Hand-over note after the customer visit

The customer makes components for household appliances. It has its own production lines, a tool room and an assembly hall, and wants its first finished product under its own label: a round lidar robot vacuum cleaner for flats and small houses. It plans 20,000 a year. The works cost should stay near €85 with battery, without dock.

What it has to do:
- The hard body turns on the spot in a 370 mm gap between chair legs, and the machine passes under furniture with 105 mm of clearance. Soft parts may touch.
- It weighs no more than 4.2 kg empty, so that anyone can carry it upstairs.
- It drives at 0.3 m/s on hard floor and low-pile carpet, and crosses door sills of 10 mm.
- It stops at stairs and notices furniture that it touches.
- It reaches 2,000 Pa of suction at a rated power of 32 W, on a 14.4 V supply, and runs 1.4 hours on a charge.
- It holds at least 0.5 litres of dust, up to 0.3 kg.

Use is daily and indoors, at 5 to 35 °C, among hair, grit and pet fluff. The owner must be able to empty it and clear hair from the main brush without tools, and to change the battery with a screwdriver.

It has to fit what the customer already sells: a 19 V, 1 A adapter with a 5.5 by 2.1 mm plug, and a dock whose two sprung contacts stand 72 mm apart and press upward, between 5 and 12 mm above the floor. Household safety follows IEC 60335-2-2.

The customer is open on how each piece is made and who supplies it. It would rather see few different parts than clever ones.

---

## What a full machine asks of its drives

At the limits the machine weighs 4.2 + 0.3 = 4.5 kg, or 44 N, nearly all of it on two wheels: 22 N each. Low-pile carpet, at an assumed drag of 0.15, takes 6.6 N. A 10 mm sill is harder. A 65 mm wheel needs 22 N × 23.5 mm = 0.52 N m to lift itself over the edge.

The run time asks for 32 W × 1.4 h = 45 Wh. Four cells of 3,200 mAh give 14.4 × 3.2 = 46 Wh. A 2,600 mAh pack would stop after 1.2 h.

## Stacking turret, battery and fan

The wheels stand on the middle line, 230 apart, so the body turns inside its own circle. The battery lies low in front, with the lidar and main board above it. The roller sits just behind the axles, and the bin takes the rear third.

| Question | Alternative | Why it loses | Chosen |
|---|---|---|---|
| Fan | In the body, over the roller | The lifted roller deck leaves 22 mm, or 32 with the machine at 105 mm; the fan is 34 high | In the bin, blowing out through its rear wall |
| Wheels | Fixed axles | The belly is 9 mm up, so a 10 mm sill under it lifts the tyres off the floor | Swing arms with 27 mm of drop |
| Roller | Fixed in the chassis | Its bristles bite 1 mm; tyres sinking 3 mm into pile would make that 4 | Deck that floats 2 mm down and 4 up |

The fan in the bin costs a three-pole contact and puts weight at the tail. A steel bar of 110 × 15 × 15 mm, 0.19 kg, sits 111 mm ahead of the axles. Its 21 kg·mm nearly cancels the dust's 0.3 × 75 = 22.5.

## Wheels that press harder when they pull

Each wheel's gear case is also its swing arm. Its pivot lies 67 mm ahead of the axle and 22.5 mm above the floor, so a forward pull presses the tyre down with 22.5/67 of itself. A pivot behind the axle would lift it.

A long spring pulls the arm down with about 13 N on a 40 mm lever: 7.8 N at the tyre when the arm is up. At full drop this falls to 2.8 N. The machine's weight holds the arms up on level floor.

| Link | Needed | Given |
|---|---|---|
| Motor and reducer | 0.52 N m briefly on a sill; 0.11 N m on carpet | 0.37 N m rated, 1.0 peak, through 4 × 4.33 × 3.5 = 60.7:1 |
| Speed | 0.3 m/s | 90 rpm × π × 65 mm = 0.306 m/s |
| Bearings | From the wheel's load 32 N at the ball bearing and 10 N at the bush; at peak torque the teeth, with the force that pushes them apart, add up to 36 and 27 N | 686 bearing and a 3 mm sintered bush, 16 mm apart |
| Last tooth pair | 22 N rated, 60 N peak | Module 0.8, 5 mm wide nylon gear |

On the sill's edge, torque alone would need a friction above 1. The tyre's 1.8 mm lugs and the run-up must supply the rest. The run-up lifts by 0.3²/(2 × 9.81) = 0.0046 m at most, so the lugs' hold must be worked out before release, and the wheel enlarged if it falls short.

## Roller and air path

To hold the €85, the roller shares the wheel drives' motor size, pinion and first gear. Its reduction is 9.3:1: 0.06 N m at 1,000 rpm, or 3 N at the bristles. Its deck hinges 50 mm ahead of the roller and rides on runners. A 2 N spring helps its weight. The guard pulls off its catches by hand, and the roller slides off its hexagon drive.

A folded rubber bellows joins the moving deck to a fixed frame, and a soft lip on that frame seals on the bin. The bin therefore slides out without touching the deck. Air passes the flap, mesh, foam and pleated filter, then the fan. The impeller is 50 mm across, and at 22,000 rpm its tip runs at 58 m/s. 2,000 Pa is half of ρu², so the blower must reach a pressure coefficient of 0.5.

## Seeing, touching and stopping

The lidar looks out between the turret's foot at 78.5 mm and its brow at 88. Three posts carry the cap, and each hides about 10 degrees.

The bumper spans the front half and moves 4 mm back and 2.4 to each side. Two switches set at 45 degrees tell left from right. Four sensors look down; the front pair leads the caster's contact by 28 mm, which asks for 0.3²/(2 × 0.028) = 1.6 m/s² of braking, and more once the sensors' delay, 3 mm for each 10 ms, is taken off.

The lid is a 3 mm glass disc. Over 15 K the shell grows 0.27 mm more than the glass across the 290 mm tape ring. Foam tape 0.5 mm thick takes that in shear.

## Materials and processes at 20,000 a year

| Pieces | Material | Process and what it asks |
|---|---|---|
| Chassis, shell, covers, battery door, panels, bumper and its strip, turret cap, wheel housings, roller deck | PC-ABS | Injection moulding; 0.6° of draft on most faces, walls mostly 2 to 3.5 mm |
| Bin, fan cover, bin top, bin lid | PC | Injection moulding; slides for grilles and hinges |
| Buttons, bezel, latch, guard, roller core, brush hubs, mouth and filter frames | ABS | Injection moulding |
| Wheel arms and wheel hubs, roller gear case, caster fork, half the gears | PA6 | Injection moulding |
| Other gears, caster roller, roller dog and cap | Acetal | Injection moulding; each mesh pairs acetal with nylon |
| Tyres, brush arms | TPE | Moulded over their hubs |
| Bellows, mouth seal, blades, bumper bead | Rubber | Pressed |
| Scraper lip; inlet flap | Rubber | Extruded and cut; die-cut |
| Seals, filter and exhaust foams, lid tape; filter mesh | Foam; fabric | Die-cut |
| Bumper window | PC | Die-cut film, curved hot |
| Axles, roller spindle, caster stem | 11SMnPb30 | Turned; axles and spindle in one chucking |
| Counterweight | S235 | Sawn, drilled, tapped, zinc-plated |
| Charging pads | Brass C260 | Stamped and plated |
| Springs | Spring steel | Coiled |
| Two boards | FR4 | Etched and assembled |

Motors, side brush drives, lidar, fan, battery, sensors, switches, bearings, pins, bristles, pleated filter and glass are bought.

## Leads, assembly and service

The main board carries keyed plugs, mostly round its edges. On the right, leads to the rear run 65 mm above the floor, over a cradle that keeps them off the lidar's belt at 57. The main switch cuts the battery from all drives, behind a 10 A fuse.

The side brush motors, microswitches and wheel modules go into the chassis first, then sensors, roller deck and bottom cover. The board and lidar follow. The top shell is plugged in beside the chassis, because the buttons' lead has a loop, and is screwed on from below. Bumper, caster, battery, roller, side brushes, lid and bin come last. The battery sits under sprung contacts, behind a door with two screws.

## Check against the brief

| Target | Verdict |
|---|---|
| 370 mm gap, 105 mm height | Met: 333 mm over the rubber bead, 95 mm |
| 4.2 kg | Met: 3.7 kg |
| 0.3 m/s | Met: 0.306 m/s at the rated 0.37 N m and 14.4 V; carpet takes only 0.11 N m, which leaves room for a pack that runs down |
| Carpet | To be tested; the two wheels pull 23 N against 6.6 |
| 10 mm sills | To be tested; torque suffices, but grip is open, and the nose and the caster's fork must slide up on their slopes |
| Stairs and contact | To be tested |
| 2,000 Pa | To be tested |
| 32 W, 1.4 h | Missed with the roller at its rated 0.8 A: its 11.5 W and the 23 W of fan, lidar and side brushes make 34.5 W, or 1.3 h, before wheels and processor. The roller must be slowed or the fan draw less, and the run be tested |
| 0.5 l, 0.3 kg | Met: about 0.59 l (154 cm² × 4.6 cm, less 0.12 l for inlet and filters) |
| Dock and plug | Met in size: pads 72 mm apart, 8.7 mm up; 5.5 × 2.1 jack. Charging takes 16.8 × 0.8 / 19 = 0.7 A of 1 A, before losses. The contacts' force must be asked for: above 2 N in all it lifts a full machine's nose |
| Emptying, hair, battery | Met: no tools for bin and roller, two screws for the battery |
| Daily use, 5 to 35 °C, grit | Not shown; the motors' life must be set against 1.4 × 365 = 511 h a year, and heat and dirt tested |
| IEC 60335-2-2 | To be tested |
| 20,000 a year | Served by moulded parts |
| €85 | Not costed, which must be done before release; served by one motor size, with one pinion and one first gear for all three main drives, and by a plain plastic caster socket |

Weak spots that stay open:
- With a full bin the centre of mass is an estimated 6 mm ahead of the axles and 45 high. The caster carries only about 2 N, and a slope above some 7 degrees sets the machine on its tail. A 10 mm sill under the caster already tilts it by 5, so the steel bar must grow; 0.5 kg is left for it.
- The caster's socket needs its silicone grease renewed if it is washed off, or the caster skids instead of swivelling. A bush that runs dry must be tried.
- Tyre pressure is low at full drop; a softer spring, stretched further, must be worked out.
- Left and right wheel arms, arm covers and housings need separate moulds; the customer, who wants few different parts, has yet to agree.

design.py (build123d, millimetres) builds the pieces and their assembly, and ends with product, the parts list, where each made piece names the folder of its shop programs. Its other words: bodies: what moves as one, the first standing still; joins: how the copies of a body hold; joints: a tree, each at 0 in the pose drawn; stops: copies that meet at the end of a range; couples: gears, screws, belts and cables; followers: pushed along until they touch; rolls: how it runs on the floor; springs: their two ends; cables: drawn only; order: each copy with the way it comes from, and how far; show: about six seconds of the product at work; along: threaded on before the wire is fixed; slings: cloth or cord fast to two bodies; bends: pressed aside as the other moves; in_place: wound, tied or threaded where it sits; limbs: a latch, tab or flap that bends as part of its piece; yearly: how many are made in a year; spec: the ratings, loads, sizes and flows of such a product; drives: what moves each axis; tools: tool points with their payload. Part 1 of 4:

FILE: design.py
"""Robot vacuum cleaner with a lidar turret. The front is +y, the right side +x."""
import math
from functools import cache

from build123d import *


# Mouldings
DRAFT = 0.6  # degrees
PLATE, SKIN, THIN = 3, 2.5, 2  # walls
GAP = 0.3  # between mouldings that only pass each other
BOSS, PILOT, CLEAR = 6, 2.3, 3.2  # for the 2.9 screw
SMALL_BOSS, SMALL_PILOT, SMALL_CLEAR = 4.4, 1.7, 2.5  # for the 2.2 screw
PC_PILOT, SMALL_PC_PILOT = 2.6, 1.9  # the same screws in polycarbonate
PRESS, KNURLED = 0.04, 0.01  # a seat is this much smaller than a shaft's nominal size, and a thin pin's
# Shafts and pins that are pressed into plastic carry a knurl 0.2 over their size; it is drawn smooth
SIDES = (1, -1)  # right, left

# Body
BUMPER_R, BODY_R, LID_R, INNER_R = 165, 162.5, 147.5, 158
TOP, DECK, CEILING = 76, 73, 69.5  # lid, the shell under it, and that shell's underside
TAPE_D, TAPE_T = (290, 260), 0.5  # a ring of double-sided foam tape lets the shell grow under the glass
BELLY, TRAY = 9, 12.5  # bottom cover, outside and inside
UNDER, FLOOR, RIM = 17.5, 20.5, 22  # chassis plate and its rim
SPLIT, STEP = 43, 69.5  # joint of the wall behind the bumper, and the step under its lip
SHOULDER = -18  # the rear wall starts here
RIM_R, RIM_TOP, RIM_EDGE = 150.5, 75.5, 71.5
RING_FIRST, RING_PITCH, RING_W, RING_DEPTH = 42, 3, 1.6, 0.2
TOWER_TOP, TOWER_D = 58, 10.4
TOWERS = [(s * x, y) for x, y in ((30, 143), (82, 121), (56, 56), (139, -48), (126.5, -73)) for s in SIDES]
COVER_SCREWS = [(s * x, y) for x, y in ((22, 133.5), (85, 66), (66, 46), (135, -62)) for s in SIDES]
CUP_D, CUP_SEAT = 10, 15  # sunk screw seats underneath
BOWL_R, BOWL_RIM_R, BOWL_REAR_R = 141.5, 153, 153  # the nose climbs on a ramp of 30 degrees
RIB, RIB_TOP, BULKHEAD_TOP = 2.6, 40.5, 34  # ribs of the chassis, each along a line of points
SPRUE, SPRUE_D = (0, 22.4), 6  # the chassis is gated on a stub
RIBS = [[(39, 36), (45, 40), (56, 56), (62, 76), (46, 92), (39, 92)], [(39, 56), (73, 56)], [(39, 76), (73, 76)], [(36, 124), (30, 143)], [(52, 124), (52, 128.5)],
        [(18, 124), (62, 124), (82, 121), (87.5, 128.5)], [(12, 27), (12, 101)], [(12, 76), (39, 76)]]

# Turret and buttons
LIDAR = (0, 23)
CAP_D, CAP_TOP, CAP_BROW, BEAD_D, BEAD_TOP = 72, 95, 88, 76, 78.5
CAP_LEDGE = (65, 82)  # diameters of the shell's ledge that the cap stands on
CAP_POSTS, POST_W, POST_R = (30, 150, 270), 6, 33
ISLAND_Y, ISLAND_L, ISLAND_W, ISLAND_TOP = 95, 52, 26, 77.5
BUTTON_D, BUTTON_FOOT, BUTTON_TRAVEL = 16, 68, 0.25
BUTTON_FLANGE, BUTTON_PLAY = 67.8, 0.5  # the play keeps the tolerances off the switch
BUTTONS = [(s * 12.5, ISLAND_Y) for s in SIDES]
KEY_BOARD_TOP, BOARD_T = 63, 1.6
KEY_PLUG_X = 3
KEY_SCREWS = [(s * 27, ISLAND_Y) for s in SIDES]

# Side panels
PANEL_ANGLE, PANEL_W, PANEL_TOP, PANEL_MID, PANEL_BACK = 65.5, 42, 66, 44, -155.5
SOUND_D, SOUND_PITCH, SOUND_PATCH = 2.6, 6, 31
SPEAKER_D, SPEAKER_SEAT = 28, -157.5
SWITCH_SEAT, SWITCH_Z, JACK_Z = -159.5, 53, 35

# Bumper
BUMPER_END, BUMPER_FOOT, BUMPER_EDGE, LIP_R, BUMPER_TRAVEL = -11, 17.3, 72.3, 153.5, 4
WINDOW_Z, WINDOW_R, WINDOW_END, WINDOW_T = (31, 55), 163.6, 6, 1
RUB_Z, RUB_H = 28.5, 3.4
BUMPER_SWAY, BUMPER_PLAY = 2.4, 0.6  # it floats sideways too, and its strip lies this much under its foot
STRIP_R, STRIP_BOSS_TOP, STRIP_SEAT = 157.5, 26, 16.1
PEGS, PEG_D, TAB_W = [(s * x, y) for x, y in ((52, 140.5), (150, 8)) for s in SIDES], 4, 8
PUSH_Z, PUSH_SPRING_X, PUSH_SPRING_Y, PUSH_SPRING_D = 36, 52, (130, 152), 6
BUMP_SWITCH, PUSHER_R, PUSHER_W = (-5.1, 151, 33, 45), 159.7, 8  # x, y, z, and degrees that it is swung from the nose toward its side
EYES, EYE_R = (90, 62, 118, 34, 146, 10), 154.7  # infrared sensors, degrees from the right
BEACONS = (84.8, 95.2)  # receivers for the dock's beam and the remote control, each side of the middle sensor

# Wheels
WHEEL_D, WHEEL_W, TRACK, RIM_D, LUGS = 65, 16, 230, 56, 20
AXLE = (0, WHEEL_D / 2)
ARM_X, ARM_PIVOT, ARM_DROP = 124, (67, 22.5), 23
SLEEVE_R, SLEEVE_L, BARREL_L = 15.8, 26, 28
ARM_PIN_X, ARM_PIN_L = 91, 40
SADDLE_R, OUTER_CHEEK_T, OUTER_CHEEK_BACK = 2.1, 3.6, 5  # the pin's saddles; the outer cheek takes the spring's pull behind the pin
EAR, EAR_D, ARM_SPRING_X, ARM_SPRING_D = (50, 62.5), 4, 131.5, 6.5
HOOD_X, HOOD_Y, HOOD_TOP = (77, 104, 141.3), (-35, 76.5), 66  # inside
HOOD_SCREWS = [(124, -39), (73, 30), (94, 80.5)]
DROP_SWITCH, ROOF = (90.4, 20.85, BULKHEAD_TOP, 0), 2.8  # the motor meets the switch in the last quarter of the drop
SWITCH_H, SWITCH_HOLE = 5.8, 3.25  # microswitch: thickness, and its holes from the middle

# Gear cases: heights are counted from the motor's face
CASE_RIM, GEAR_FOOT, GEAR_TOP = 12.5, 2.4, 12.2
STAGES = [(0.5, 12, 48), (0.6, 12, 52), (0.8, 12, 42)]  # module, pinion, wheel
IDLER_TEETH, ROLLER_TEETH, SHIFT = 40, 28, 0.3
HUB_SEAT, GEAR_SEAT, FORK_SEAT = (1, 6), (2, 11), (18.5, 24.5)  # knurled lengths: from the tail, from the motor's face, above the floor
PIN_D, AXLE_D, GEAR_SEAT_D, JOURNAL_D, AXLE_TIP = 2, 6, 5, 2.95, 16
AXLE_TAIL, SPINDLE_TAIL = -15, -11
BEARING_D, BEARING_W, BEARING_LIP = 13, 5, 1  # 686, shut in between a lip and the output gear
BUSH, BUSH_FLANGE = (3, 6, 4), (9, 1.5)  # flanged sintered bush
MOTOR_D, MOTOR_L, MOTOR_SHAFT, MOTOR_BOSS, MOTOR_SCREW = 27.7, 37.8, 2.3, 10, 8  # 385 motor

# Roller deck
ROLLER, ROLLER_R, CORE_D, CORE_X, CHEVRON = (-15, 19), 19, 22, (-76.5, 73.5), 3.5
TUNNEL_R, DECK_X, DECK_FOOT, GUARD_FOOT = 20.5, 83, 13, 6
DECK_PIVOT, DECK_ARM_X, DECK_DROP, DECK_LIFT = (35, 15.8), 58, 2.3, 4.7  # the roller floats 2 down and 4 up
DECK_LUG_Y, RUNNER_X, RUNNER_FOOT = (-1, 4.5), (-77.5, 76), 0.1
DECK_LUG_T, GUSSET_OUT, GUSSET_TOP = 1.5, 2.5, 26  # the stop lug, and its gusset, which rises inside the chassis's opening
MOUTH_X, MOUTH_Z, CATCH_X, CATCH_Z, CATCH_OUT = 52, (21, 34), 67.5, 25, 1.2
BRISTLE_R = 20  # the bristles bend 1 on a hard floor
FRAME_X, FRAME_Y, FRAME_TOP, FRAME_SCREWS = 64.5, (-51, -49), 40.5, [(s * 61.6, -46) for s in SIDES]  # fixed frame between bellows and bin
RUBBER, FOLD, FLANGE = 0.8, 5, 2.5  # wall, folds and flanges of the bellows and of the lip
FOLD_PITCH, FOLD_FLATS = 4.8, (1.8, 0.5)  # the bellows' pitch, and the flats on the outside and the inside of each bend
DECK_SPRING, DECK_SPRING_D = (0, -27), 11  # 2 N help the deck's weight
CASE_MOUNTS = [(-27, 45), (11, 22)]
HEX_AF, SLOT_FLOOR, KEY_H = 14, 8.8, 8

# Front underside
CASTER, CASTER_R, CASTER_WHEEL_D, TRAIL, CASTER_ROOF, SOCKET_TOP = (0, 124), 16.5, 16, 5, 25, 38
STEM_D, STEM_FOOT, STEM_TOP, CASTER_RING = 4.95, 17.5, 41, (3.5, 1.2)  # an O-ring holds the caster, which pulls out by hand
SOCKET_LEAD, SOCKET_MOUTH = 1.1, 6.1  # a cone leads the O-ring into the socket; socket and collar run in silicone grease
BRUSH, BRUSH_R, BRUSH_ARMS, BRUSH_POSE, BRUSH_MOTOR_WAY = (95, 97), 70, 3, (62, 102), 168
BRUSH_FOOT, BRUSH_TOP, BRUSH_DISC, TUFT_TIP = 4, 8.5, (5.6, 7.2), 0
TUFT_X, TUFT_W, TUFT_Z = (14, 34), 3, (5, 7)  # the root, which the arm is moulded round
PADS, PAD_W, PAD_T, PAD_FACE, PAD_WING = [(s * 36, 119) for s in SIDES], 16, 0.4, 8.7, 7
CLIFFS, CLIFF_R, CLIFF_EAR, CLIFF_SEAT = (38, 84.8, 95.2, 142), 148, 140, 28  # degrees from the right; the front pair leads the caster by 28
WEIGHT_X, WEIGHT_Y, WEIGHT_BAR, WEIGHT_Z = 55, 110.8, 15, CASTER_ROOF + PLATE  # keeps the caster down against the fan and a full bin
WEIGHT_SCREWS, WEIGHT_THREAD = [(s * 48, WEIGHT_Y) for s in SIDES], 8  # M3
WELL_X, WELL_Y, WELL_TOP = 37.8, (28, 100.3), 32.7  # battery well
DOOR_X, DOOR_Y, DOOR_SCREWS = 49, (25, 102.5), [(s * 42.8, 64) for s in SIDES]
CELL_D, PACK_CONTACTS, PACK_SEAT, PACK_SCREWS = 19.6, (24, 60), 39, [(24, 60 + s * 8) for s in SIDES]
CELL_PITCH, PACK_KEY = 18.4, 3  # a rib in the well lets the pack in one way only
RISERS, CRADLE_X, CRADLE_Y, BUNDLE_Z = [(s * 48, 120.5) for s in SIDES], (56.5, 72), 42, 65.2  # holes and a cradle for leads

# Main board and lidar
BOARD_Z, BOARD_X, BOARD_Y, BOARD_CORNER = 48, 70, (68, 131), (46, 107)
BOARD_SCREWS = [(62, 76), (-62, 76), (36, 124), (-36, 124), (0, 86)]
# Plugs of the main board: pitch and top of each kind, then place and kind of each plug
PLUG_SIZES = {"XH": (2.5, 57), "PH": (2, 56), "PicoBlade": (1.25, 54)}
PLUGS = {"battery": (21, 73, "XH"), "fan": (50, 73, "PH"), "main switch": (48, 81, "XH"), "jack": (50, 89, "PH"), "wall sensor": (50, 96, "PicoBlade"), "pads": (0, 126, "PH"),
         "buttons": (9, 80, "PicoBlade"), "lidar": (2, 73, "PH"), "speaker": (-43.6, 73, "PicoBlade"), "roller": (-51, 73, "XH"),
         **{f"{side} {name}": (s * x, y, kind) for side, s in (("right", 1), ("left", -1)) for name, (x, y, kind) in {
             "wheel": (64, 90, "PH"), "brush": (63, 103, "PH"), "drop": (57, 112, "PicoBlade"), "bump": (52, 117, "PicoBlade"), "side cliff": (46.5, 122, "PicoBlade"),
             "eyes": (24, 126, "PicoBlade"), "front cliff": (14.5, 126, "PicoBlade"), "beacon": (7.4, 126, "PicoBlade")}.items()}}
LIDAR_Z, LIDAR_SCREWS, LIDAR_MOTOR = 47, [(-36, 44), (36, 44), (0, 62.5)], (58, 23)
BELT_Z, BELT_D, HEAD_PULLEY_D, MOTOR_PULLEY_D = 57, 1.5, 56, 10

# Bin
BIN_X, BIN_FRONT, BIN_R, BIN_TOP, BIN_SHELF, BIN_WALL = 115, -42.5, 162.2, 67, 60.5, 2.2
BAY_X, BAY_FRONT, BAY_TOP = 116.6, -42, 62
GRILLE_Z, GRILLE_ROWS, GRILLE_PITCH, GRILLE_SLOT = 30, 7, 5, 2.2
GRILLE_MID, GRILLE_STEP, GRILLE_WEB = 29, 6, 0.8  # degrees from the rear
LATCH_W, LATCH_Z, LATCH_BACK, LATCH_FACE, LATCH_TRAVEL = 34, 38, -146, -158.3, 3
BIN_SEAMS = [(17.9, RIM, LATCH_Z - LATCH_TRAVEL - 1), (21.3, RIM, BIN_TOP), (38.5, RIM - 3, BIN_TOP), (78.6, RIM - 3, RIM), (110, RIM - 3, RIM)]  # x, from, to
LATCH_SPRING, LATCH_SPRING_D, TONGUE_X, TONGUE_T = (0, -152.3), 5.5, 11, 7.4
FAN, FAN_D, FAN_Z, FAN_SCREWS, FAN_SEAT = (0, -113.5), 58, (16, 50), [(s * 23, -136) for s in SIDES], 21
FAN_REST_Y, FAN_REST_L, FAN_REST_W = FAN[1] + 15, 14, 1.4  # a rib under the motor, across from the screws, holds the fan up to its seal
DUCT_R, DUCT_END, DUCT_FLOOR = 152, -106, 54
NICHE_X, NICHE_Y, NICHE_TOP, LEAD_IN = 65.5, -54.5, 41.5, 2.5  # room for the bellows, and the chamfers that lead the bin into its bay
INLET_LAP, INLET_FLAP_T, INLET_OPEN = (1.5, 9), 0.5, 70  # the flap laps the inlet at its free edges and where it is glued
BIN_RIM, RIDGE_TOP, RIDGE_W, TOP_SEAL_T = 51.2, 52.3, 0.8, 2.5  # a narrow ridge squeezes the top's foam by 32%
TOP_HINGE, TOP_ARM_X, TOP_OPEN = -148.5, (31, 35), 110
LOOP_X, LOOP_W, LOOP_Y, LUG_Z, LOOP_SWING = 77, 11, (-42.4, -40.9), 41, 6  # the top's catches
COVER_STEP, FAN_COVER_SCREWS = -143.6, [(s * 24.5, -150) for s in SIDES]
FILTER_X, FILTER_Y, FILTER_Z = 64, (-77.3, -48.8), 47
NECK_X, NECK_END, FLAP_Z, FLAP_HINGE, FLAP_OPEN = 20, -131, 64.6, -136.5, 130
FLAP_GAP, FLAP_LAP, FLAP_SEAL_T = 1.4, 2.4, 2  # a narrow ridge squeezes the lid's foam by 30%
KEEPER_Y, HOOK_Z, CLIP_X, CLIP_ROOT, CLIP_TIP, CLIP_SWING = (-64, -60), 64.1, (69.4, 71.6), -75, -48, 6  # the lid's catches
FILTER_GAP, FILTER_BAND = 1.1, 1.6  # the fine filter's foam band is squeezed by 31%
CONTACT_Y, CONTACT_Z, CONTACT_FACE = -92, 53, 114.9


# Layout

def polar(r, angle, centre=(0, 0)):
    return centre[0] + r * math.cos(math.radians(angle)), centre[1] + r * math.sin(math.radians(angle))


def heading(a, b):
    return math.degrees(math.atan2(b[1] - a[1], b[0] - a[0]))


def lean(height):
    """How far a drafted face leans over that height."""
    return height * math.tan(math.radians(DRAFT))


def centres(module, first, second):
    return module * (first + second) / 2


SECOND = polar(centres(*STAGES[2]), 0, AXLE)
FIRST = polar(centres(*STAGES[1]), 0, SECOND)
MOTOR = polar(centres(*STAGES[0]), 60, FIRST)
IDLER = polar(centres(STAGES[1][0], IDLER_TEETH, ROLLER_TEETH), 106, ROLLER)
ROLLER_FIRST = polar(centres(*STAGES[1][:2], IDLER_TEETH) + SHIFT * STAGES[1][0], 0, IDLER)
ROLLER_MOTOR = polar(centres(*STAGES[0]), 62, ROLLER_FIRST)
ARM_CASE = [(*AXLE, 18.6), (*SECOND, 17), (*FIRST, 13.5), (*MOTOR, 11)]
ARM_SCREWS = [polar(22, 150, AXLE), polar(22, 235, AXLE), (34, 16.8), (31, 53.5)]
ROLLER_CASE = [(*ROLLER, 10), (*ROLLER_FIRST, 13.5), (*ROLLER_MOTOR, 11), (*IDLER, 13.6)]
ROLLER_SCREWS = [(-32.5, 25), (1, 22.5), (-15, 56)]
DROPPED_MOTOR = polar(math.dist(MOTOR, ARM_PIVOT), heading(ARM_PIVOT, MOTOR) + ARM_DROP, ARM_PIVOT)
HOOD_STOP = round(DROPPED_MOTOR[0] - SLEEVE_R, 1)
CAP_SCREWS = [polar(POST_R + 2.5, a, LIDAR) for a in CAP_POSTS]
CLIFF_SCREWS = [polar(CLIFF_EAR, a) for a in CLIFFS]
PAD_SCREWS = [(x, y + s * (PAD_W + PAD_WING) / 2) for x, y in PADS for s in SIDES]
STRIP_SCREWS = [polar(161, 90 + s * a) for a in (10, 36, 62) for s in SIDES]
BRUSH_SCREWS = [(13, 7), (13, -7)]
TUNNEL_Y = ROLLER[0] - TUNNEL_R, ROLLER[0] + TUNNEL_R
DECK_TOP = ROLLER[1] + TUNNEL_R + THIN
DECK_REST = DECK_FOOT - (DECK_PIVOT[0] - DECK_LUG_Y[0]) * math.tan(math.radians(DECK_DROP))
BIN_FLOOR = TRAY + BIN_WALL
BIN_PLATE, FLAP_TOP = BIN_SHELF + THIN, FLAP_Z + THIN
FAR = 200  # beyond the body


def both(points):
    return [(s * x, y) for x, y in points for s in SIDES]


def motor_screws(motor, first):
    """The motor's two screws lie across the line to the first gear."""
    return [polar(MOTOR_SCREW, heading(first, motor) + s * 90, motor) for s in SIDES]


# Sketches

def rect(x0, x1, y0, y1, r=0):
    with BuildSketch() as sketch:
        with Locations(((x0 + x1) / 2, (y0 + y1) / 2)):
            Rectangle(abs(x1 - x0), abs(y1 - y0))
        if r:
            fillet(sketch.vertices(), r)
    return sketch.sketch


def discs(d, *points, bore=0):
    with BuildSketch() as sketch:
        with Locations(*(points or [(0, 0)])):
            Circle(d / 2)
            if bore:
                Circle(bore / 2, mode=Mode.SUBTRACT)
    return sketch.sketch


def poly(points, r=0):
    area = sum(a[0] * b[1] - a[1] * b[0] for a, b in zip(points, [*points[1:], points[0]]))
    with BuildSketch() as sketch:
        Polygon(*(points if area > 0 else points[::-1]), align=None)
        if r:
            fillet(sketch.vertices(), r)
    return sketch.sketch


def hexagon(af):
    return poly([polar(af / math.sqrt(3), a) for a in range(0, 360, 60)])


def belted(circles, grow=0):
    """The outline of a belt round circles (x, y, r), listed anticlockwise."""
    ring = [(x, y, r + grow) for x, y, r in circles]
    pairs = list(zip(ring, ring[1:] + ring[:1]))
    ways = [heading(a, b) - math.degrees(math.acos((a[2] - b[2]) / math.dist(a[:2], b[:2]))) for a, b in pairs]
    with BuildSketch() as sketch:
        with BuildLine():
            for (a, b), way, onward in zip(pairs, ways, ways[1:] + ways[:1]):
                Line(polar(a[2], way, a), polar(b[2], way, b))
                ThreePointArc(polar(b[2], way, b), polar(b[2], way + (onward - way) % 360 / 2, b), polar(b[2], onward, b))
        make_face()
    return sketch.sketch


def slot(a, b, width):
    return belted([(*a, width / 2), (*b, width / 2)])


def sector(first, last):
    return poly([(0, 0), *(polar(2 * FAR, first + (last - first) * k / 4) for k in range(5))])


def teeth(module, count, shift):
    """Involute spur teeth of 20 degrees, with a backlash of 0.16 modules to the pair."""
    pitch, pressure = module * count / 2, math.radians(20)
    base, tip, root = pitch * math.cos(pressure), pitch + module * (1 + shift), pitch - module * (1.25 - shift)
    involute = lambda a: math.tan(a) - a
    half = lambda r: math.degrees((math.pi / 2 + 2 * shift * math.tan(pressure) - 0.08) / count + involute(pressure) - involute(math.acos(min(base / r, 1))))
    start, edges = max(base, root), []
    for k in range(count):
        at = lambda r, side, step=0: polar(r, 360 * (k + step) / count + side * half(r))
        for side in SIDES:
            edges.append(Edge.make_three_point_arc(at(start, side), at((start + tip) / 2, side), at(tip, side)))
            if root < base:
                edges.append(Edge.make_line(at(root, side), at(start, side)))
        edges += [Edge.make_line(at(tip, -1), at(tip, 1)), Edge.make_line(at(root, 1), at(root, -1, 1))]
    return Face(Wire(edges))


# Features

PLANES = {"z": (Plane.XY, 1), "x": (Plane.YZ, 1), "y": (Plane.XZ, -1)}


def prism(outline, start, end, along="z", taper=DRAFT):
    """The outline (a sketch or a list of them) drawn from start to end along an axis, its sides leaning in by the draft."""
    plane, sign = PLANES[along]
    way, solids = math.copysign(1, sign * (end - start)), []
    for face in (f for sketch in (outline if isinstance(outline, list) else [outline]) for f in sketch.faces()):
        solid = extrude(Pos(0, 0, sign * start) * face, abs(end - start), (0, 0, way), mode=Mode.PRIVATE).solid()
        if taper:
            solid = solid.draft([f for f in solid.faces() if abs(f.normal_at().Z) < 0.5], Plane((0, 0, sign * start), z_dir=(0, 0, way)), taper)
        solids.append(plane.location * solid)
    return solids if len(solids) > 1 else solids[0]


def turned(profile, centre=(0, 0), first=0, last=360):
    """The profile (r, z) revolved about an upright axis."""
    section = Plane.XZ * (poly(profile) if isinstance(profile, list) else profile)
    return Pos(*centre) * Rot(0, 0, first) * revolve(section, Axis.Z, last - first, mode=Mode.PRIVATE).solid()


def pad(outline, start, end, along="z", taper=DRAFT):
    add(prism(outline, start, end, along, taper))


def pocket(outline, start, end, along="z", taper=DRAFT):
    add(prism(outline, start, end, along, taper), mode=Mode.SUBTRACT)


def bore(d, points, start, end, along="z"):
    pocket(discs(d, *points), start, end, along, 0)


def seat(d, points, mouth, bottom, straight, along="z"):
    """A seat for a shaft: a relief from the mouth, a lead-in, then a straight length down to the bottom."""
    shoulder, chamfer = (bottom + math.copysign(straight + h, mouth - bottom) for h in (0, 0.45))
    pocket(discs(d + 0.62, *points), mouth, chamfer, along)
    pocket(discs(d + 0.9 * math.tan(math.radians(28)), *points), chamfer, shoulder, along, 28)
    bore(d, points, shoulder, bottom, along)


def cut(*solids):
    add(list(solids), mode=Mode.SUBTRACT)


def behind(y):
    """All that lies behind y, with draft toward the floor."""
    return prism(rect(-FAR, FAR, -FAR, y), TOP + 1, 0)


def mirrored(piece):
    with BuildPart() as left:
        add(piece)
        mirror(about=Plane.YZ, mode=Mode.REPLACE)
    return left.part


def screw_cups(points):
    pad(discs(CUP_D, *points), TRAY, UNDER)
    pocket(discs(6.6, *points), BELLY, CUP_SEAT)
    bore(CLEAR, points, CUP_SEAT, UNDER)


def posts(points, foot, top, pilot=PILOT):
    """Screw posts, cored from below."""
    pad(discs(BOSS + 2 * lean(top - foot), *points), foot, top)
    pocket(discs(3.4, *points), foot - PLATE, top - 9)
    pocket(discs(pilot, *points), top, top - 9)


def switch_spot(switch, side, along=0, out=0):
    """A point of a microswitch's plan, from the middle between its holes."""
    x, y, _, swing = switch
    x, y = polar(math.hypot(x + along, y + out), heading((0, 0), (x + along, y + out)) - swing)
    return side * x, y


def switch_seat(switch, side):
    """A rib for a microswitch, with a boss for its screw and a pin that keeps it from turning."""
    screw, pin, face = switch_spot(switch, side, SWITCH_HOLE), switch_spot(switch, side, -SWITCH_HOLE), switch[2]
    pad([slot(screw, pin, 3), discs(SMALL_BOSS + 0.3, screw)], FLOOR, face)
    pocket(discs(1.6, screw), face, face - 5)
    pad(discs(1.9, pin), face, face + 3)


# Chassis and covers

def hood_outline(grow=0):
    (inner, wheel, outer), (rear, front) = HOOD_X, HOOD_Y
    return poly([(wheel - grow, rear - grow), (outer + grow, rear - grow), (outer + grow, 58 + grow / 4), (131 + grow * 0.6, front + grow),
                 (inner - grow, front + grow), (inner - grow, HOOD_STOP - grow), (wheel - grow, HOOD_STOP - grow)], 1 + grow / 2)


def cap_way():
    """Room for the roller's end cap while the roller slides off its dog."""
    return rect(DECK_X, DECK_X + 6.5, ROLLER[0] - 7, ROLLER[0] + 7, 1)


def float_room(x, y, r):
    """What a round part of the bumper sweeps: a kite, whose point centres the bumper and whose sides let it give way sideways."""
    return belted([(x + dx, y - back, r) for dx, back in ((0, 0), (-BUMPER_SWAY, BUMPER_TRAVEL - BUMPER_SWAY), (0, BUMPER_TRAVEL), (BUMPER_SWAY, BUMPER_TRAVEL - BUMPER_SWAY))])


def cliff_window(angle, grow):
    return Rot(0, 0, angle) * rect(CLIFF_R - 2.5 - grow, CLIFF_R + 2.5 + grow, -5 - grow, 5 + grow)


def deck_cheeks(y0, y1):
    return [rect(s * (DECK_ARM_X + k * 2.3), s * (DECK_ARM_X + k * 5), DECK_PIVOT[0] + y0, DECK_PIVOT[0] + y1) for s in SIDES for k in SIDES]


def make_chassis():
    wall, (spring_back, _) = INNER_R - 2.8, PUSH_SPRING_Y
    with BuildPart() as chassis:
        add(turned([(0, UNDER), (INNER_R, UNDER), (INNER_R - lean(SPLIT - UNDER), SPLIT), (wall + 0.3, SPLIT), (wall, FLOOR), (0, FLOOR)]))
        pocket(rect(-FAR, FAR, -FAR, SHOULDER + 0.6), SPLIT, FLOOR)
        rim = turned([(0, UNDER), (BODY_R, UNDER), (BODY_R - lean(RIM - UNDER), RIM), (BODY_R - SKIN, RIM), (BODY_R - SKIN, FLOOR), (0, FLOOR)])
        add(rim & prism(rect(-FAR, FAR, -FAR, SHOULDER), UNDER, RIM))
        # bin bay
        pad([(rect(s * BAY_X, s * (BAY_X + 2.6), -FAR, BAY_FRONT + 2.2) + rect(s * 101.5, s * (BAY_X + 1), BAY_FRONT, BAY_FRONT + 2.2)) & discs(2 * 159.4) for s in SIDES], FLOOR, BAY_TOP)
        pocket(rect(-BAY_X, BAY_X, -FAR, BAY_FRONT), RIM, UNDER)
        pocket([rect(BAY_X - 1, BAY_X + 4, CONTACT_Y - 5.2, CONTACT_Y + 5.2)], BAY_TOP, CONTACT_Z)
        # ribs and the bulkhead ahead of the roller
        pad([slot((s * a[0], a[1]), (s * b[0], b[1]), RIB) for line in RIBS for a, b in zip(line, line[1:]) for s in SIDES], FLOOR, RIB_TOP)
        pad([rect(a, b, 18, 18 + RIB) for a, b in ((-100, -63), (-53, 53), (63, 100))] + [rect(s * x - RIB / 2, s * x + RIB / 2, 19, y) for s in SIDES for x, y in ((12, 27), (36, 27))], FLOOR, BULKHEAD_TOP)
        # battery well
        pad(rect(-WELL_X - SKIN, WELL_X + SKIN, WELL_Y[0] - SKIN, WELL_Y[1] + SKIN, 4), FLOOR, WELL_TOP + PLATE)
        pocket(rect(-WELL_X, WELL_X, *WELL_Y, 1.5), UNDER, WELL_TOP)
        pad(rect(CELL_PITCH - 1.3, CELL_PITCH + 1.3, WELL_Y[0] - 1, WELL_Y[0] + PACK_KEY), WELL_TOP, UNDER)
        # caster dome and socket
        pad(discs(2 * (CASTER_R + 3.5), CASTER), FLOOR, CASTER_ROOF + PLATE)
        pad(discs(10, CASTER), CASTER_ROOF + PLATE, SOCKET_TOP)
        pad([discs(CUP_D, *WEIGHT_SCREWS), *(slot((x, WELL_Y[1] + 1.5), (x, CASTER[1]), RIB) for x, _ in PADS)], FLOOR, WEIGHT_Z)
        pocket(discs(2 * (CASTER_R + 1), CASTER), UNDER, CASTER_ROOF)
        pocket(discs(STEM_D + 0.4, CASTER), SOCKET_TOP, CASTER_ROOF + SOCKET_LEAD)
        pocket(discs(SOCKET_MOUTH, CASTER), CASTER_ROOF, CASTER_ROOF + SOCKET_LEAD, taper=24)
        # seats of the weight, the pads and the cliff sensors, and the cheeks that take the deck's pins
        pocket(discs(6.6, *WEIGHT_SCREWS), UNDER, WEIGHT_Z - SKIN)
        bore(3.4, WEIGHT_SCREWS, WEIGHT_Z - SKIN, WEIGHT_Z)
        pad(discs(SMALL_BOSS + 0.2, *PAD_SCREWS), FLOOR, FLOOR + 5.5)
        bore(SMALL_PILOT, PAD_SCREWS, UNDER, FLOOR + 4)
        pad(discs(SMALL_BOSS + 0.2, *CLIFF_SCREWS), FLOOR, CLIFF_SEAT)
        bore(SMALL_PILOT, CLIFF_SCREWS, CLIFF_SEAT, CLIFF_SEAT - 5.2)
        pad(deck_cheeks(1.62, 4) + deck_cheeks(-4, -1.62), UNDER, DECK_PIVOT[1] - 1.5)
        pad(discs(SPRUE_D + 0.2, SPRUE), UNDER, DECK_PIVOT[1] - 1.5)
        # props of the side panels, each braced to a tower
        pad([Rot(0, 0, s * PANEL_ANGLE) * rect(x - 1, x + 1, -155.8, -150) for s in SIDES for x in (-22.5, 22.5)], FLOOR, 42)
        pad([slot(polar(152.5, 270 + s * (PANEL_ANGLE + k * 8.5)), (s * abs(x), y), 2.4) for k, (x, y) in zip(SIDES, TOWERS[-4::2]) for s in SIDES], FLOOR, 41)
        # towers, posts and bosses
        pad(discs(TOWER_D + 0.2, *TOWERS), FLOOR, TOWER_TOP, taper=0.8)
        pocket(discs(7.3, *TOWERS), UNDER, TOWER_TOP - SKIN, taper=0.8)
        bore(CLEAR, TOWERS, TOWER_TOP - SKIN, TOWER_TOP)
        posts(BOARD_SCREWS[:4], FLOOR, BOARD_Z)
        posts(BOARD_SCREWS[4:], WELL_TOP + PLATE, BOARD_Z)
        posts(LIDAR_SCREWS, WELL_TOP + PLATE, LIDAR_Z)
        pad(discs(SMALL_BOSS + 0.2, *PACK_SCREWS), WELL_TOP + PLATE, PACK_SEAT)
        bore(SMALL_PILOT, PACK_SCREWS, PACK_SEAT, PACK_SEAT - 5)
        pad(discs(BOSS, *COVER_SCREWS, *DOOR_SCREWS), FLOOR, 28)
        pocket(discs(PILOT, *COVER_SCREWS, *DOOR_SCREWS), UNDER, 26)
        # seats of the bumper's springs and of the switches, and props of the infrared sensors
        for x in (PUSH_SPRING_X, -PUSH_SPRING_X):
            pad(rect(x - 5.3, x + 5.3, spring_back - 2, spring_back + 4) - rect(x - 3.3, x + 3.3, spring_back, FAR), FLOOR, PUSH_Z + 4)
            pad(rect(x - 1, x + 1, spring_back - 1, spring_back + 4), FLOOR, PUSH_Z - PUSH_SPRING_D / 2 - 0.2)
        for s in SIDES:
            switch_seat(BUMP_SWITCH, s)
            switch_seat(DROP_SWITCH, s)
        pad([Rot(0, 0, a) * rect(148, EYE_R - 1.7, -1, 1) for a in EYES] + [Rot(0, 0, a) * rect(CLIFF_R + 3.3, EYE_R - 1.7, -3, 3) for a in BEACONS], FLOOR, 34)
        # end stops of the arms' pins, and the cradle that keeps the leads off the lidar's belt
        pad([rect(s * x, s * (x + k * THIN), ARM_PIVOT[0] - 2.5, ARM_PIVOT[0] + 2.5) for x, k in ((ARM_PIN_X - GAP, -1), (ARM_PIN_X + ARM_PIN_L + GAP, 1)) for s in SIDES], FLOOR, ARM_PIVOT[1] + 1.5)
        pad(rect(*CRADLE_X, CRADLE_Y - 1.3, CRADLE_Y + 1.3), FLOOR, CEILING - 1)
        pocket(rect(CRADLE_X[0] + 2.7, FAR, CRADLE_Y - 2, CRADLE_Y + 2), CEILING - 1, BUNDLE_Z - 2)
        # notches in the front wall
        pocket([Rot(0, 0, a) * rect(EYE_R, INNER_R + 1, -half, half) for angles, half in ((EYES, 4.3), (BEACONS, 3.2)) for a in angles], SPLIT, 36)
        pocket([rect(s * (PUSH_SPRING_X - 7), s * (PUSH_SPRING_X + 7), 141, INNER_R) for s in SIDES], SPLIT, PUSH_Z - 5)
        pocket([Rot(0, 0, -s * BUMP_SWITCH[3]) * rect(s * -12.2, s * 7.5, EYE_R - 0.5, INNER_R + 1) for s in SIDES], SPLIT, BUMP_SWITCH[2] - 0.2)
        pocket([float_room(x, y, 3.6) for x, y in STRIP_SCREWS], SPLIT, UNDER)
        # openings in the plate
        (_, wheel, outer), pivot = HOOD_X, ARM_PIVOT[0]
        pocket([rect(-101, DECK_X + 3, BAY_FRONT - 1, 17.5, 1) + cap_way(), *(rect(s * (DECK_ARM_X - 2.3), s * (DECK_ARM_X + 2.3), 10, DECK_PIVOT[0] + 4.5) for s in SIDES)], FLOOR, UNDER)
        pocket([rect(s * wheel, s * outer, HOOD_Y[0], 58) + rect(s * (ARM_X - BARREL_L - GAP), s * (ARM_X + THIN + GAP), 50, pivot + 5.5) for s in SIDES], FLOOR, UNDER)
        pocket([*(float_room(x, y, PEG_D / 2 + 0.03) for x, y in PEGS), *(cliff_window(a, 0.2) for a in CLIFFS)], FLOOR, UNDER)
        bore(CLEAR, both(HOOD_SCREWS), UNDER, FLOOR)
        bore(2.9, [brush_screw(s, p) for s in SIDES for p in BRUSH_SCREWS], UNDER, FLOOR)
        bore(10.4, both([BRUSH]), UNDER, FLOOR)
        bore(3, RISERS, UNDER, FLOOR)
        pocket(Pos(*PACK_CONTACTS) * rect(-7.3, 7.3, -4.3, 4.3), WELL_TOP + PLATE, WELL_TOP)
    return chassis.part


def brush_way(side):
    return 90 + side * (BRUSH_MOTOR_WAY - 90)


def brush_screw(side, point):
    return polar(math.hypot(*point), brush_way(side) + heading((0, 0), point), (side * BRUSH[0], BRUSH[1]))


def skirt_r(z):
    """Outside radius of the rear wall at that height."""
    return BODY_R - lean(z - RIM)


def panel_outline(grow=0):
    half = PANEL_W / 2 + grow
    with BuildSketch() as sketch:
        add(poly([(-half - lean(PANEL_TOP - RIM), RIM), (half + lean(PANEL_TOP - RIM), RIM), (half, PANEL_TOP + grow), (-half, PANEL_TOP + grow)]))
        fillet(sketch.vertices().group_by(Axis.Y)[-1], 3 + grow)
    return sketch.sketch


def deck_spring_peg():
    return discs(DECK_SPRING_D - 2.2, DECK_SPRING, bore=DECK_SPRING_D - 5.2)


def make_top_shell():
    foot, front = RIM + GAP, INNER_R - lean(SPLIT - UNDER)
    with BuildPart() as shell:
        add(turned([(0, foot), (skirt_r(foot), foot), (skirt_r(RIM_EDGE), RIM_EDGE), (BODY_R - 1.5, RIM_EDGE + 0.8), (RIM_R + 1.5, RIM_TOP), (RIM_R, RIM_TOP), (RIM_R - 0.5, DECK), (0, DECK)]) & behind(SHOULDER).mirror(Plane.XY.offset(TOP / 2)))
        add(turned([(0, SPLIT), (front, SPLIT), (front - lean(STEP - SPLIT), STEP), (LID_R + 0.1, STEP), (LID_R, DECK), (0, DECK)]))
        cut(turned([(0, foot), (skirt_r(foot) - SKIN, foot), (skirt_r(STEP) - SKIN, STEP), (RIM_R + 1.5, DECK - 0.3), (LID_R, CEILING), (0, CEILING)]) & behind(SHOULDER - SKIN).mirror(Plane.XY.offset(TOP / 2)))
        cut(turned([(0, foot), (front - SKIN + lean(SPLIT - foot), foot), (front - SKIN - lean(STEP - SKIN - SPLIT), STEP - SKIN), (LID_R - SKIN, STEP - SKIN), (LID_R - SKIN, CEILING), (0, CEILING)]))
        # bin bay: opening, upper walls, guide ribs and the latch's catch
        pocket(rect(-BAY_X - 0.5, BAY_X + 0.5, -FAR, -100), foot, BIN_TOP + GAP)
        pad([rect(s * (BAY_X + 0.3), s * (BAY_X + 2.3), -104, BAY_FRONT) & discs(2 * LID_R + 20) for s in SIDES], DECK - 0.5, BAY_TOP)
        pad(rect(-96, 96, BAY_FRONT, BAY_FRONT + 2) - [rect(s * (LOOP_X - LOOP_W / 2 - 1), s * (LOOP_X + LOOP_W / 2 + 1), -FAR, 0) for s in SIDES], CEILING, 51)
        pad([rect(s * (x - 0.9), s * (x + 0.9), BAY_FRONT + 1, -FAR) & discs(2 * LID_R) for s in SIDES for x in (38, 62, 86, 110)], CEILING, BIN_TOP + GAP, taper=0)
        pad(rect(-TONGUE_X - 2, TONGUE_X + 2, LATCH_FACE - 0.1, -BODY_R + 2), RIM_EDGE, BIN_TOP + GAP)
        pad([Rot(0, 0, a) * rect(62, LID_R - 1.5, -0.9, 0.9) for a in (48, 62, 118, 132)], CEILING, BIN_TOP + GAP, taper=0)
        pad([discs(2 * r + THIN, bore=2 * r - THIN) & sector(90 - half, 90 + half) for r, half in ((120, 38), (136, 44))], CEILING, KEY_BOARD_TOP + 0.5)
        for s in SIDES:
            cut(Rot(0, 0, s * PANEL_ANGLE) * prism(panel_outline(GAP), -FAR, -INNER_R + 2, "y", 0))
        # bosses and holes
        pad([discs(BOSS + 0.2, p) for p in TOWERS if math.hypot(*p) < 100], CEILING, TOWER_TOP)
        pad([discs(BOSS + 0.2, p) for p in TOWERS if math.hypot(*p) > 100 and p[1] < 0], DECK - 0.2, TOWER_TOP)
        pad([discs(BOSS + 0.2, p) for p in TOWERS if math.hypot(*p) > 100 and p[1] > 0], STEP - 0.2, TOWER_TOP)
        pad([discs(BOSS + 0.2, p) & discs(2 * LID_R - 2) for p in TOWERS if math.hypot(*p) > 100 and p[1] > 0], CEILING, STEP - 0.2, taper=0)
        for x, y in TOWERS:
            pocket(discs(PILOT, (x, y)), TOWER_TOP, STEP - 2 if y > BOARD_Y[0] else CEILING + 1)
        pocket(discs(2 * LID_R + 3) - island(), DECK, DECK - TAPE_T, taper=60)  # room for the lid's tape
        pad(deck_spring_peg(), CEILING, CEILING - 4)
        pad(discs(SMALL_BOSS, *KEY_SCREWS), CEILING, KEY_BOARD_TOP)
        bore(SMALL_PILOT, KEY_SCREWS, KEY_BOARD_TOP, CEILING)
        pocket([discs(BEAD_D + 0.9, LIDAR), discs(BUTTON_D + 0.1, *BUTTONS)], CEILING, DECK)
        bore(2.5, [(0, ISLAND_Y)], CEILING, DECK)
        pad(discs(CAP_LEDGE[1], LIDAR, bore=CAP_LEDGE[0]), CEILING, CEILING - THIN, taper=0)
        bore(SMALL_CLEAR, CAP_SCREWS, CEILING - THIN, CEILING)
    return shell.part


def island(grow=0):
    return slot((ISLAND_W / 2 - ISLAND_L / 2, ISLAND_Y), (ISLAND_L / 2 - ISLAND_W / 2, ISLAND_Y), ISLAND_W + 2 * grow)


def plain_field(grow=0):
    """The smooth part of the lid, which opens toward the front."""
    with BuildSketch() as field:
        with BuildLine():
            CenterArc(LIDAR, 63 + grow, 180, 180)
            for s in SIDES:
                bend = TangentArc((s * (63 + grow), LIDAR[1]), (s * (84 + grow), 86 - grow), tangent=(0, 1))
                Line(bend @ 1, (s * (150 + grow), 160 - grow))
            Line((150 + grow, 160 - grow), (-150 - grow, 160 - grow))
        make_face()
    return field.sketch


def make_lid():
    rings = [p for r in range(RING_FIRST, int(LID_R) - 2, RING_PITCH) for p in ((r - RING_W / 2, TOP), (r, TOP - RING_DEPTH), (r + RING_W / 2, TOP))]
    with BuildPart() as lid:
        add(turned([(0, TOP), *rings, (LID_R - 0.6, TOP), (LID_R, TOP - 0.6), (LID_R, DECK), (0, DECK)]))
        pad(plain_field(1.2) & discs(2 * LID_R - 2), TOP - 1, TOP, taper=0)
        bore(BEAD_D + 2, [LIDAR], DECK, TOP)
        pocket(island(1), DECK, TOP, taper=0)
        etched = [(plain_field(0.3) - plain_field(-0.3)) & discs(2 * LID_R - 5), slot(LIDAR, (0, 85), 96.6) - slot(LIDAR, (0, 85), 95.4)]
        pocket(etched, TOP, TOP - RING_DEPTH, taper=0)
    return lid.part


def make_lid_tape():
    return sheet(discs(TAPE_D[0], bore=TAPE_D[1]), TAPE_T)


def make_turret_cap():
    bead, cap = BEAD_D / 2, CAP_D / 2
    with BuildPart() as turret:
        add(turned([(0, CAP_TOP), (cap - 1, CAP_TOP), (cap - 0.2, CAP_TOP - 0.8), (cap, CAP_BROW), (cap - THIN, CAP_BROW), (cap - THIN - 0.2, CAP_TOP - THIN), (0, CAP_TOP - THIN)], LIDAR))
        add(turned([(cap + 0.3, CEILING), (bead + 0.2, CEILING), (bead, BEAD_TOP - 1), (bead - 0.8, BEAD_TOP), (cap + 0.2, BEAD_TOP)], LIDAR))
        for a in CAP_POSTS:
            post = turned([(POST_R + 0.2, CEILING), (bead - 0.6, CEILING), (bead - 0.8, BEAD_TOP), (cap - 0.1, CAP_BROW + 2), (cap - 1, CAP_TOP - 1), (POST_R - 0.1, CAP_TOP - 1)], LIDAR, a - 10, a + 10)
            sides = [(POST_W / 2, CEILING), (POST_W / 2 - lean(CAP_BROW - CEILING), CAP_BROW), (POST_W / 2, CAP_TOP)]
            add(post & (Pos(*LIDAR) * Rot(0, 0, a) * prism(poly([*sides, *((-y, z) for y, z in sides[::-1])]), 0, FAR, "x", 0)))
        pocket(discs(SMALL_PILOT + 0.05, *CAP_SCREWS), CEILING, CEILING + 7)
    return turret.part


def make_bezel():
    with BuildPart() as bezel:
        pad(island(), DECK, ISLAND_TOP)
        fillet(bezel.faces().sort_by(Axis.Z)[-1].edges(), 1)
        pocket(island(-2.2) - discs(BUTTON_D + 3, *BUTTONS), DECK, ISLAND_TOP - THIN, taper=0)
        pocket(discs(BUTTON_D + 0.1, *BUTTONS), DECK, ISLAND_TOP)
        bore(1.5, [(0, ISLAND_Y)], DECK, ISLAND_TOP)
    return bezel.part


def make_button():
    r, top, collar = BUTTON_D / 2 - 0.2, ISLAND_TOP - 0.2, CEILING - BUTTON_PLAY
    with BuildPart() as button:
        add(turned([(0, BUTTON_FOOT), (1.2, BUTTON_FOOT), (1.3, top - 1.8), (r - 1.6, top - 1.8), (r - 1.5, BUTTON_FLANGE), (r + 1.5, BUTTON_FLANGE), (r + 1.5, collar), (r, collar),
                    (r - 0.1, top - 0.5), (r - 0.6, top), (r - 2.4, top), (r - 2.8, top - 0.3), (0, top - 0.3)]))
    return button.part


def wall_band(outer, inner):
    """A band of the rear wall, between two depths below its outside."""
    return turned([(skirt_r(RIM) - inner, RIM), (skirt_r(RIM) - outer, RIM), (skirt_r(CEILING) - outer, CEILING), (skirt_r(CEILING) - inner, CEILING)], first=240, last=300)


def panel_blank():
    add(wall_band(0.1, SKIN + 0.2) & prism(panel_outline(), PANEL_BACK, -BODY_R - 1, "y"))
    for s in SIDES:
        add(wall_band(SKIN + 0.2, SKIN + 1.9) & prism(rect(s * (PANEL_W / 2 - 2), s * (PANEL_W / 2 + 3.5), RIM, PANEL_TOP - 4), PANEL_BACK, -BODY_R - 1, "y"))


def make_speaker_panel():
    rows = [(k + j / 2, j * math.sqrt(3) / 2) for j in range(-2, 3) for k in range(-2, 3) if abs(k + j) <= 2]
    with BuildPart() as panel:
        panel_blank()
        pad(discs(SPEAKER_D + 3.2, (0, PANEL_MID), bore=SPEAKER_D + 0.2), -BODY_R + 2, SPEAKER_SEAT + 2.5, "y", 1.5)
        pad(discs(SPEAKER_D + 1, (0, PANEL_MID), bore=SPEAKER_D - 1), -BODY_R + 2, SPEAKER_SEAT, "y", 1.5)
        cut(wall_band(-1, 0.4) & prism(discs(SOUND_PATCH, (0, PANEL_MID)), -FAR, -140, "y", 0))
        bore(SOUND_D, [(x * SOUND_PITCH, PANEL_MID + z * SOUND_PITCH) for x, z in rows], -FAR, -140, "y")
    return panel.part


def make_switch_panel():
    with BuildPart() as panel:
        panel_blank()
        pad(rect(-14.5, 14.5, 25.5, 63.5, 3.5), -BODY_R + 2, SWITCH_SEAT + 1.8, "y", 0)
        pocket(rect(-12.5, 12.5, 27.5, 61.5, 2), -BODY_R, SWITCH_SEAT, "y")
        pocket([rect(-9.6, 9.6, SWITCH_Z - 6.5, SWITCH_Z + 6.5), discs(8.2, (0, JACK_Z))], -BODY_R, -150, "y", 0)
    return panel.part


def bowl(r, top, z):
    """A dish from that height up, whose side runs from radius r at the belly to the rim."""
    return turned([(0, z), (r + (top - r) * (z - BELLY) / (UNDER - BELLY), z), (top - 0.1, UNDER - 2), (top, UNDER), (0, UNDER)])

def make_bottom_cover():
    with BuildPart() as cover:
        add(bowl(BOWL_R, BOWL_RIM_R, BELLY))
        add(bowl(BOWL_REAR_R, BODY_R - 1.5, BELLY) & behind(SHOULDER))
        cut(bowl(BOWL_R - 6, BOWL_RIM_R - 3.5, TRAY))
        cut(bowl(BOWL_REAR_R - 3.5, BODY_R - 5, TRAY) & behind(SHOULDER - SKIN))
        # kerbs and ledges that the bin slides on
        pad([rect(s * (BIN_X - 0.1), s * (BIN_X + 2.4), -FAR, BAY_FRONT) & discs(2 * BOWL_REAR_R + 4) for s in SIDES], TRAY, UNDER)
        pocket(rect(-BIN_X + 0.1, BIN_X - 0.1, -FAR, BAY_FRONT), UNDER, TRAY)
        pad([rect(s * 104, s * (BIN_X - 0.5), -FAR, -90) & discs(2 * BODY_R - 7) for s in SIDES], TRAY, BELLY)
        pocket(rect(-104.2, 104.2, -FAR, -54, 4), TRAY, BELLY)
        lead_in = turned([(BOWL_REAR_R, TRAY), (BODY_R - 3.5, TRAY - LEAD_IN), (FAR, TRAY - LEAD_IN), (FAR, UNDER), (BOWL_REAR_R, UNDER)], first=200, last=340)
        cut(lead_in & prism(rect(-BIN_X + 0.2, BIN_X - 0.2, -FAR, 0), BELLY, UNDER, taper=0))
        # openings for wheels, roller, battery door, caster, brushes, sensors and pads
        pocket([rect(s * 104.5, s * 141, HOOD_Y[0], 0) + rect(s * 104.5, s * FAR, SHOULDER + 0.5, 56) for s in SIDES], UNDER, BELLY)
        finger_room = rect(DECK_X, DECK_X + 16, ROLLER[0] - 16, ROLLER[0] + 8, 3)
        pocket([rect(-100.5, DECK_X + 1.5, BAY_FRONT + 1, 16, 1) + finger_room, rect(-DOOR_X - GAP, DOOR_X + GAP, DOOR_Y[0] - GAP, DOOR_Y[1] + GAP, 4 + GAP)], TRAY, BELLY)
        pocket([discs(2 * CASTER_R + 1.6, CASTER), discs(10.2, *both([BRUSH]))], UNDER, BELLY)
        pocket([rect(x - PAD_W / 2 - 0.2, x + PAD_W / 2 + 0.2, y - PAD_W / 2 - 0.2, y + PAD_W / 2 + 0.2) for x, y in PADS], TRAY, BELLY)
        pocket([cliff_window(a, 0.5) for a in CLIFFS], UNDER, BELLY)
        # ways for the bumper strip's tabs and for the screws of the top shell
        pocket([rect(x - TAB_W / 2 - BUMPER_SWAY - GAP, x + TAB_W / 2 + BUMPER_SWAY + GAP, y - PEG_D / 2 - BUMPER_TRAVEL - 0.6, FAR, 1) for x, y in PEGS[:2]], UNDER, BELLY)
        pocket(discs(7.3, *TOWERS), UNDER, BELLY)
        # pads that shut the deck's pins in, room for the deck's drop, and seats of the mouth frame's screws
        pad(deck_cheeks(-1.4, 1.4), TRAY, DECK_PIVOT[1] - 1.5)
        pocket([rect(DECK_X, DECK_X + 9, DECK_LUG_Y[0] - 1, DECK_LUG_Y[1] + 1), *(rect(s * (DECK_ARM_X - 2.6), s * (DECK_ARM_X + 2.6), 15, 28) for s in SIDES)], TRAY, DECK_REST, taper=0)
        bore(4.8, FRAME_SCREWS, BELLY, BELLY + THIN)
        bore(SMALL_CLEAR, FRAME_SCREWS, BELLY, TRAY)
        screw_cups(COVER_SCREWS)
    return cover.part


def make_battery_door():
    with BuildPart() as door:
        pad(rect(-DOOR_X, DOOR_X, *DOOR_Y, 4), TRAY, BELLY)
        pad([rect(-WELL_X, WELL_X, y, y + s * 1.6) for y, s in ((DOOR_Y[0] + 1, 1), (DOOR_Y[1] - 0.4, -1))], TRAY, UNDER)
        screw_cups(DOOR_SCREWS)
    return door.part


def make_counterweight():
    with BuildPart() as weight:
        pad(rect(-WEIGHT_X, WEIGHT_X, WEIGHT_Y - WEIGHT_BAR / 2, WEIGHT_Y + WEIGHT_BAR / 2), 0, WEIGHT_BAR, taper=0)
        bore(2.5, WEIGHT_SCREWS, 0, WEIGHT_BAR)
        bore(3, WEIGHT_SCREWS, 0, WEIGHT_THREAD)
    return weight.part


# Bumper

def bumper_r(z):
    return BUMPER_R - lean(z - BUMPER_FOOT)


def ahead(y):
    return prism(rect(-FAR, FAR, y, FAR), 0, TOP + 1)


def eye_windows():
    """Openings behind the window, one for each infrared sensor and receiver."""
    spans = [(polar(BODY_R, a + half), polar(BODY_R, a - half)) for angles, half in ((BEACONS, 1.1), (EYES, 2.6)) for a in angles]
    return [prism(rect(a[0] - 0.6, b[0] + 0.9, 35.3, 43.7), FAR, min(a[1], b[1]) - 2, "y") for a, b in spans[:-1]] + [prism(rect(156.6, 167, 34, 45), FAR, 21, "y")]


def make_bumper():
    low, high = WINDOW_Z
    inside = [(LIP_R, TOP - SKIN), (bumper_r(70.3) - SKIN, 70.3), (BUMPER_R - SKIN, BUMPER_FOOT)]
    envelope = turned([(LIP_R, BUMPER_FOOT), (BUMPER_R - 1, BUMPER_FOOT), (BUMPER_R - 1.5, 71), (LIP_R, TOP - 1)], first=0, last=180)
    with BuildPart() as bumper:
        add(turned([(BUMPER_R, BUMPER_FOOT), (bumper_r(BUMPER_EDGE - 0.6), BUMPER_EDGE - 0.6), (BUMPER_R - 1.4, BUMPER_EDGE + 0.3), (LIP_R + 1, TOP), (LIP_R, TOP), *inside], first=-10, last=190) & ahead(BUMPER_END - 0.5))
        cut(turned([(WINDOW_R, low), (FAR, low - 12), (FAR, high + 12), (WINDOW_R, high)], first=WINDOW_END, last=180 - WINDOW_END))
        cut(*eye_windows())
        pad(discs(SMALL_BOSS + 0.4, *STRIP_SCREWS), STRIP_BOSS_TOP, BUMPER_FOOT)
        bore(SMALL_PILOT, STRIP_SCREWS, BUMPER_FOOT, STRIP_BOSS_TOP - 1.5)
        for s in SIDES:  # spring seats, switch pushers, and the ribs that ride on the top shell
            add(prism(discs(8, (s * PUSH_SPRING_X, PUSH_Z)), 157, PUSH_SPRING_Y[1], "y") & turned([(0, 0), (WINDOW_R - 0.3, 0), (WINDOW_R - 0.3, TOP), (0, TOP)]))
            pad(discs(4, (s * PUSH_SPRING_X, PUSH_Z)), PUSH_SPRING_Y[1], PUSH_SPRING_Y[1] - 6, "y")
            swing = Rot(0, 0, -s * BUMP_SWITCH[3])
            face = [(swing * Pos(k * PUSHER_W / 2, PUSHER_R)).position.X for k in SIDES]
            add(prism(rect(*face, PUSH_Z - 1.8, PUSH_Z + 1.8), 122, 105, "y") & (swing * prism(rect(-PUSHER_W, PUSHER_W, PUSHER_R, WINDOW_R - 0.6), 0, TOP, taper=0)))
            for x in (25, 138):
                y = math.sqrt(BUMPER_R ** 2 - x ** 2)
                add(prism(rect(s * x - 1, s * x + 1, STEP + 0.15, TOP + 2), y, y - 30, "y") & envelope)
    return bumper.part


def make_bumper_window():
    with BuildPart() as window:
        add(turned(rect(WINDOW_R, WINDOW_R + WINDOW_T, WINDOW_Z[0] + 0.1, WINDOW_Z[1] - 0.1), first=WINDOW_END + 0.1, last=180 - WINDOW_END - 0.1))
    return window.part


def make_rub_strip():
    low, high = RUB_Z - RUB_H / 2, RUB_Z + RUB_H / 2
    with BuildPart() as strip:
        with BuildSketch(Plane.XZ.rotated((0, 0, WINDOW_END))):
            with BuildLine():
                Line((bumper_r(low), low), (bumper_r(high), high))
                ThreePointArc((bumper_r(low), low), (bumper_r(RUB_Z) + 1.4, RUB_Z), (bumper_r(high), high))
            make_face()
        revolve(axis=Axis.Z, revolution_arc=180 - 2 * WINDOW_END)
    return strip.part


def make_bumper_strip():
    foot, top, rim = BUMPER_FOOT - SKIN, BUMPER_FOOT - BUMPER_PLAY, BUMPER_R - SKIN
    with BuildPart() as strip:
        add(turned([(STRIP_R, foot), (BUMPER_R - 4.5, foot), (BUMPER_R, top), (BUMPER_R, BUMPER_FOOT), (rim, BUMPER_FOOT), (rim, top), (STRIP_R, top)], first=-10, last=190) & ahead(BUMPER_END - 0.5))
        tabs = [slot((x, y + 1.7), (x, y + 30), TAB_W) for x, y in PEGS[:2]] + [belted([(x, y, TAB_W / 2), (x * 1.2, y, 2 * TAB_W)]) for x, y in PEGS[2:]]
        pad([tab & discs(2 * STRIP_R + 2) for tab in tabs], foot, top, taper=0)
        pad(discs(PEG_D, *PEGS), top, FLOOR - 0.2)
        pad(discs(6.4, *STRIP_SCREWS), top, BUMPER_FOOT, taper=0)
        bore(SMALL_CLEAR, STRIP_SCREWS, foot, BUMPER_FOOT)
        bore(4.5, STRIP_SCREWS, foot, STRIP_SEAT)
    return strip.part


# Gears and gear cases

def case_outline(circles, screws):
    return belted(circles, THIN) + discs(SMALL_BOSS + 0.4, *screws)


def gear_case(circles, screws, pins, x, way):
    """Base, rim, bearing seat and holes of a gear case. The first circle is the output, the one of radius 11 the motor."""
    at = lambda height: x + way * height
    output, motor = circles[0][:2], next(c[:2] for c in circles if c[2] == 11)
    pad(case_outline(circles, screws), at(0), at(CASE_RIM), "x")
    pocket(belted(circles) - discs(SMALL_BOSS, *screws), at(CASE_RIM), at(THIN), "x")
    pad(discs(5, *pins, *motor_screws(motor, pins[0])), at(THIN), at(GEAR_FOOT), "x", 0)
    pad(discs(BEARING_D + 4, output), at(0), at(-BEARING_W), "x")
    seat(BEARING_D - PRESS, [output], at(THIN), at(BEARING_LIP - BEARING_W), BEARING_W, "x")
    bore(10.6, [output], at(-BEARING_W), at(0), "x")
    bore(MOTOR_BOSS + 0.1, [motor], at(0), at(THIN), "x")
    bore(2.8, motor_screws(motor, pins[0]), at(0), at(GEAR_FOOT), "x")
    bore(PIN_D - PRESS, pins, at(0), at(GEAR_FOOT), "x")
    pocket(discs(SMALL_PILOT + 0.05, *screws), at(CASE_RIM), at(THIN), "x")


def gear_cover(circles, screws, pins, x, way):
    at = lambda height: x + way * height
    pad(case_outline(circles, screws), at(CASE_RIM), at(CASE_RIM + THIN), "x", 0)
    pad(discs(BUSH_FLANGE[0] + 3.4, circles[0][:2]), at(CASE_RIM + THIN), at(CASE_RIM + BUSH[2]), "x", 0)
    bore(BUSH[1] - PRESS, [circles[0][:2]], at(CASE_RIM), at(CASE_RIM + BUSH[2]), "x")
    bore(BUSH_FLANGE[0] + 0.3, [circles[0][:2]], at(CASE_RIM), at(CASE_RIM + BUSH_FLANGE[1]), "x")
    bore(PIN_D + 0.1, pins, at(CASE_RIM), at(CASE_RIM + THIN), "x")
    bore(SMALL_CLEAR, screws, at(CASE_RIM), at(CASE_RIM + THIN), "x")


def gear(rims, hub, hole, foot=GEAR_FOOT, top=GEAR_TOP):
    """Rims (module, teeth, shift, from, to) on a hub. A large rim is dished on its lower side."""
    with BuildPart() as wheel:
        for module, count, shift, start, end in rims:
            pad(teeth(module, count, shift), start, end, taper=0)
            if count > 30:
                pocket(discs(module * (count - 2.5) - 3.6, bore=12.4), start, end - THIN, taper=0)
        if hub:
            pad(discs(hub), foot, top, taper=0)
        seat(hole, [(0, 0)], foot, top, min(top - foot - 0.5, 7.5))
    return wheel.part


def make_motor_pinion():
    return gear([(*STAGES[0][:2], SHIFT, 3.4, 8)], 0, MOTOR_SHAFT - PRESS)


def make_first_gear():
    return gear([(STAGES[0][0], STAGES[0][2], -SHIFT, 4, 7.6), (*STAGES[1][:2], SHIFT, 7.6, GEAR_TOP)], 5, PIN_D + 0.2, GEAR_FOOT + 0.1)


def make_second_gear():
    return gear([(*STAGES[2][:2], SHIFT, GEAR_FOOT + 0.1, 8.2), (STAGES[1][0], STAGES[1][2], -SHIFT, 8.2, 11.9)], 5, PIN_D + 0.2, GEAR_FOOT + 0.1)


def make_axle_gear():
    return gear([(STAGES[2][0], STAGES[2][2], -SHIFT, 2.8, 7.8)], 8, GEAR_SEAT_D - PRESS, BEARING_LIP)
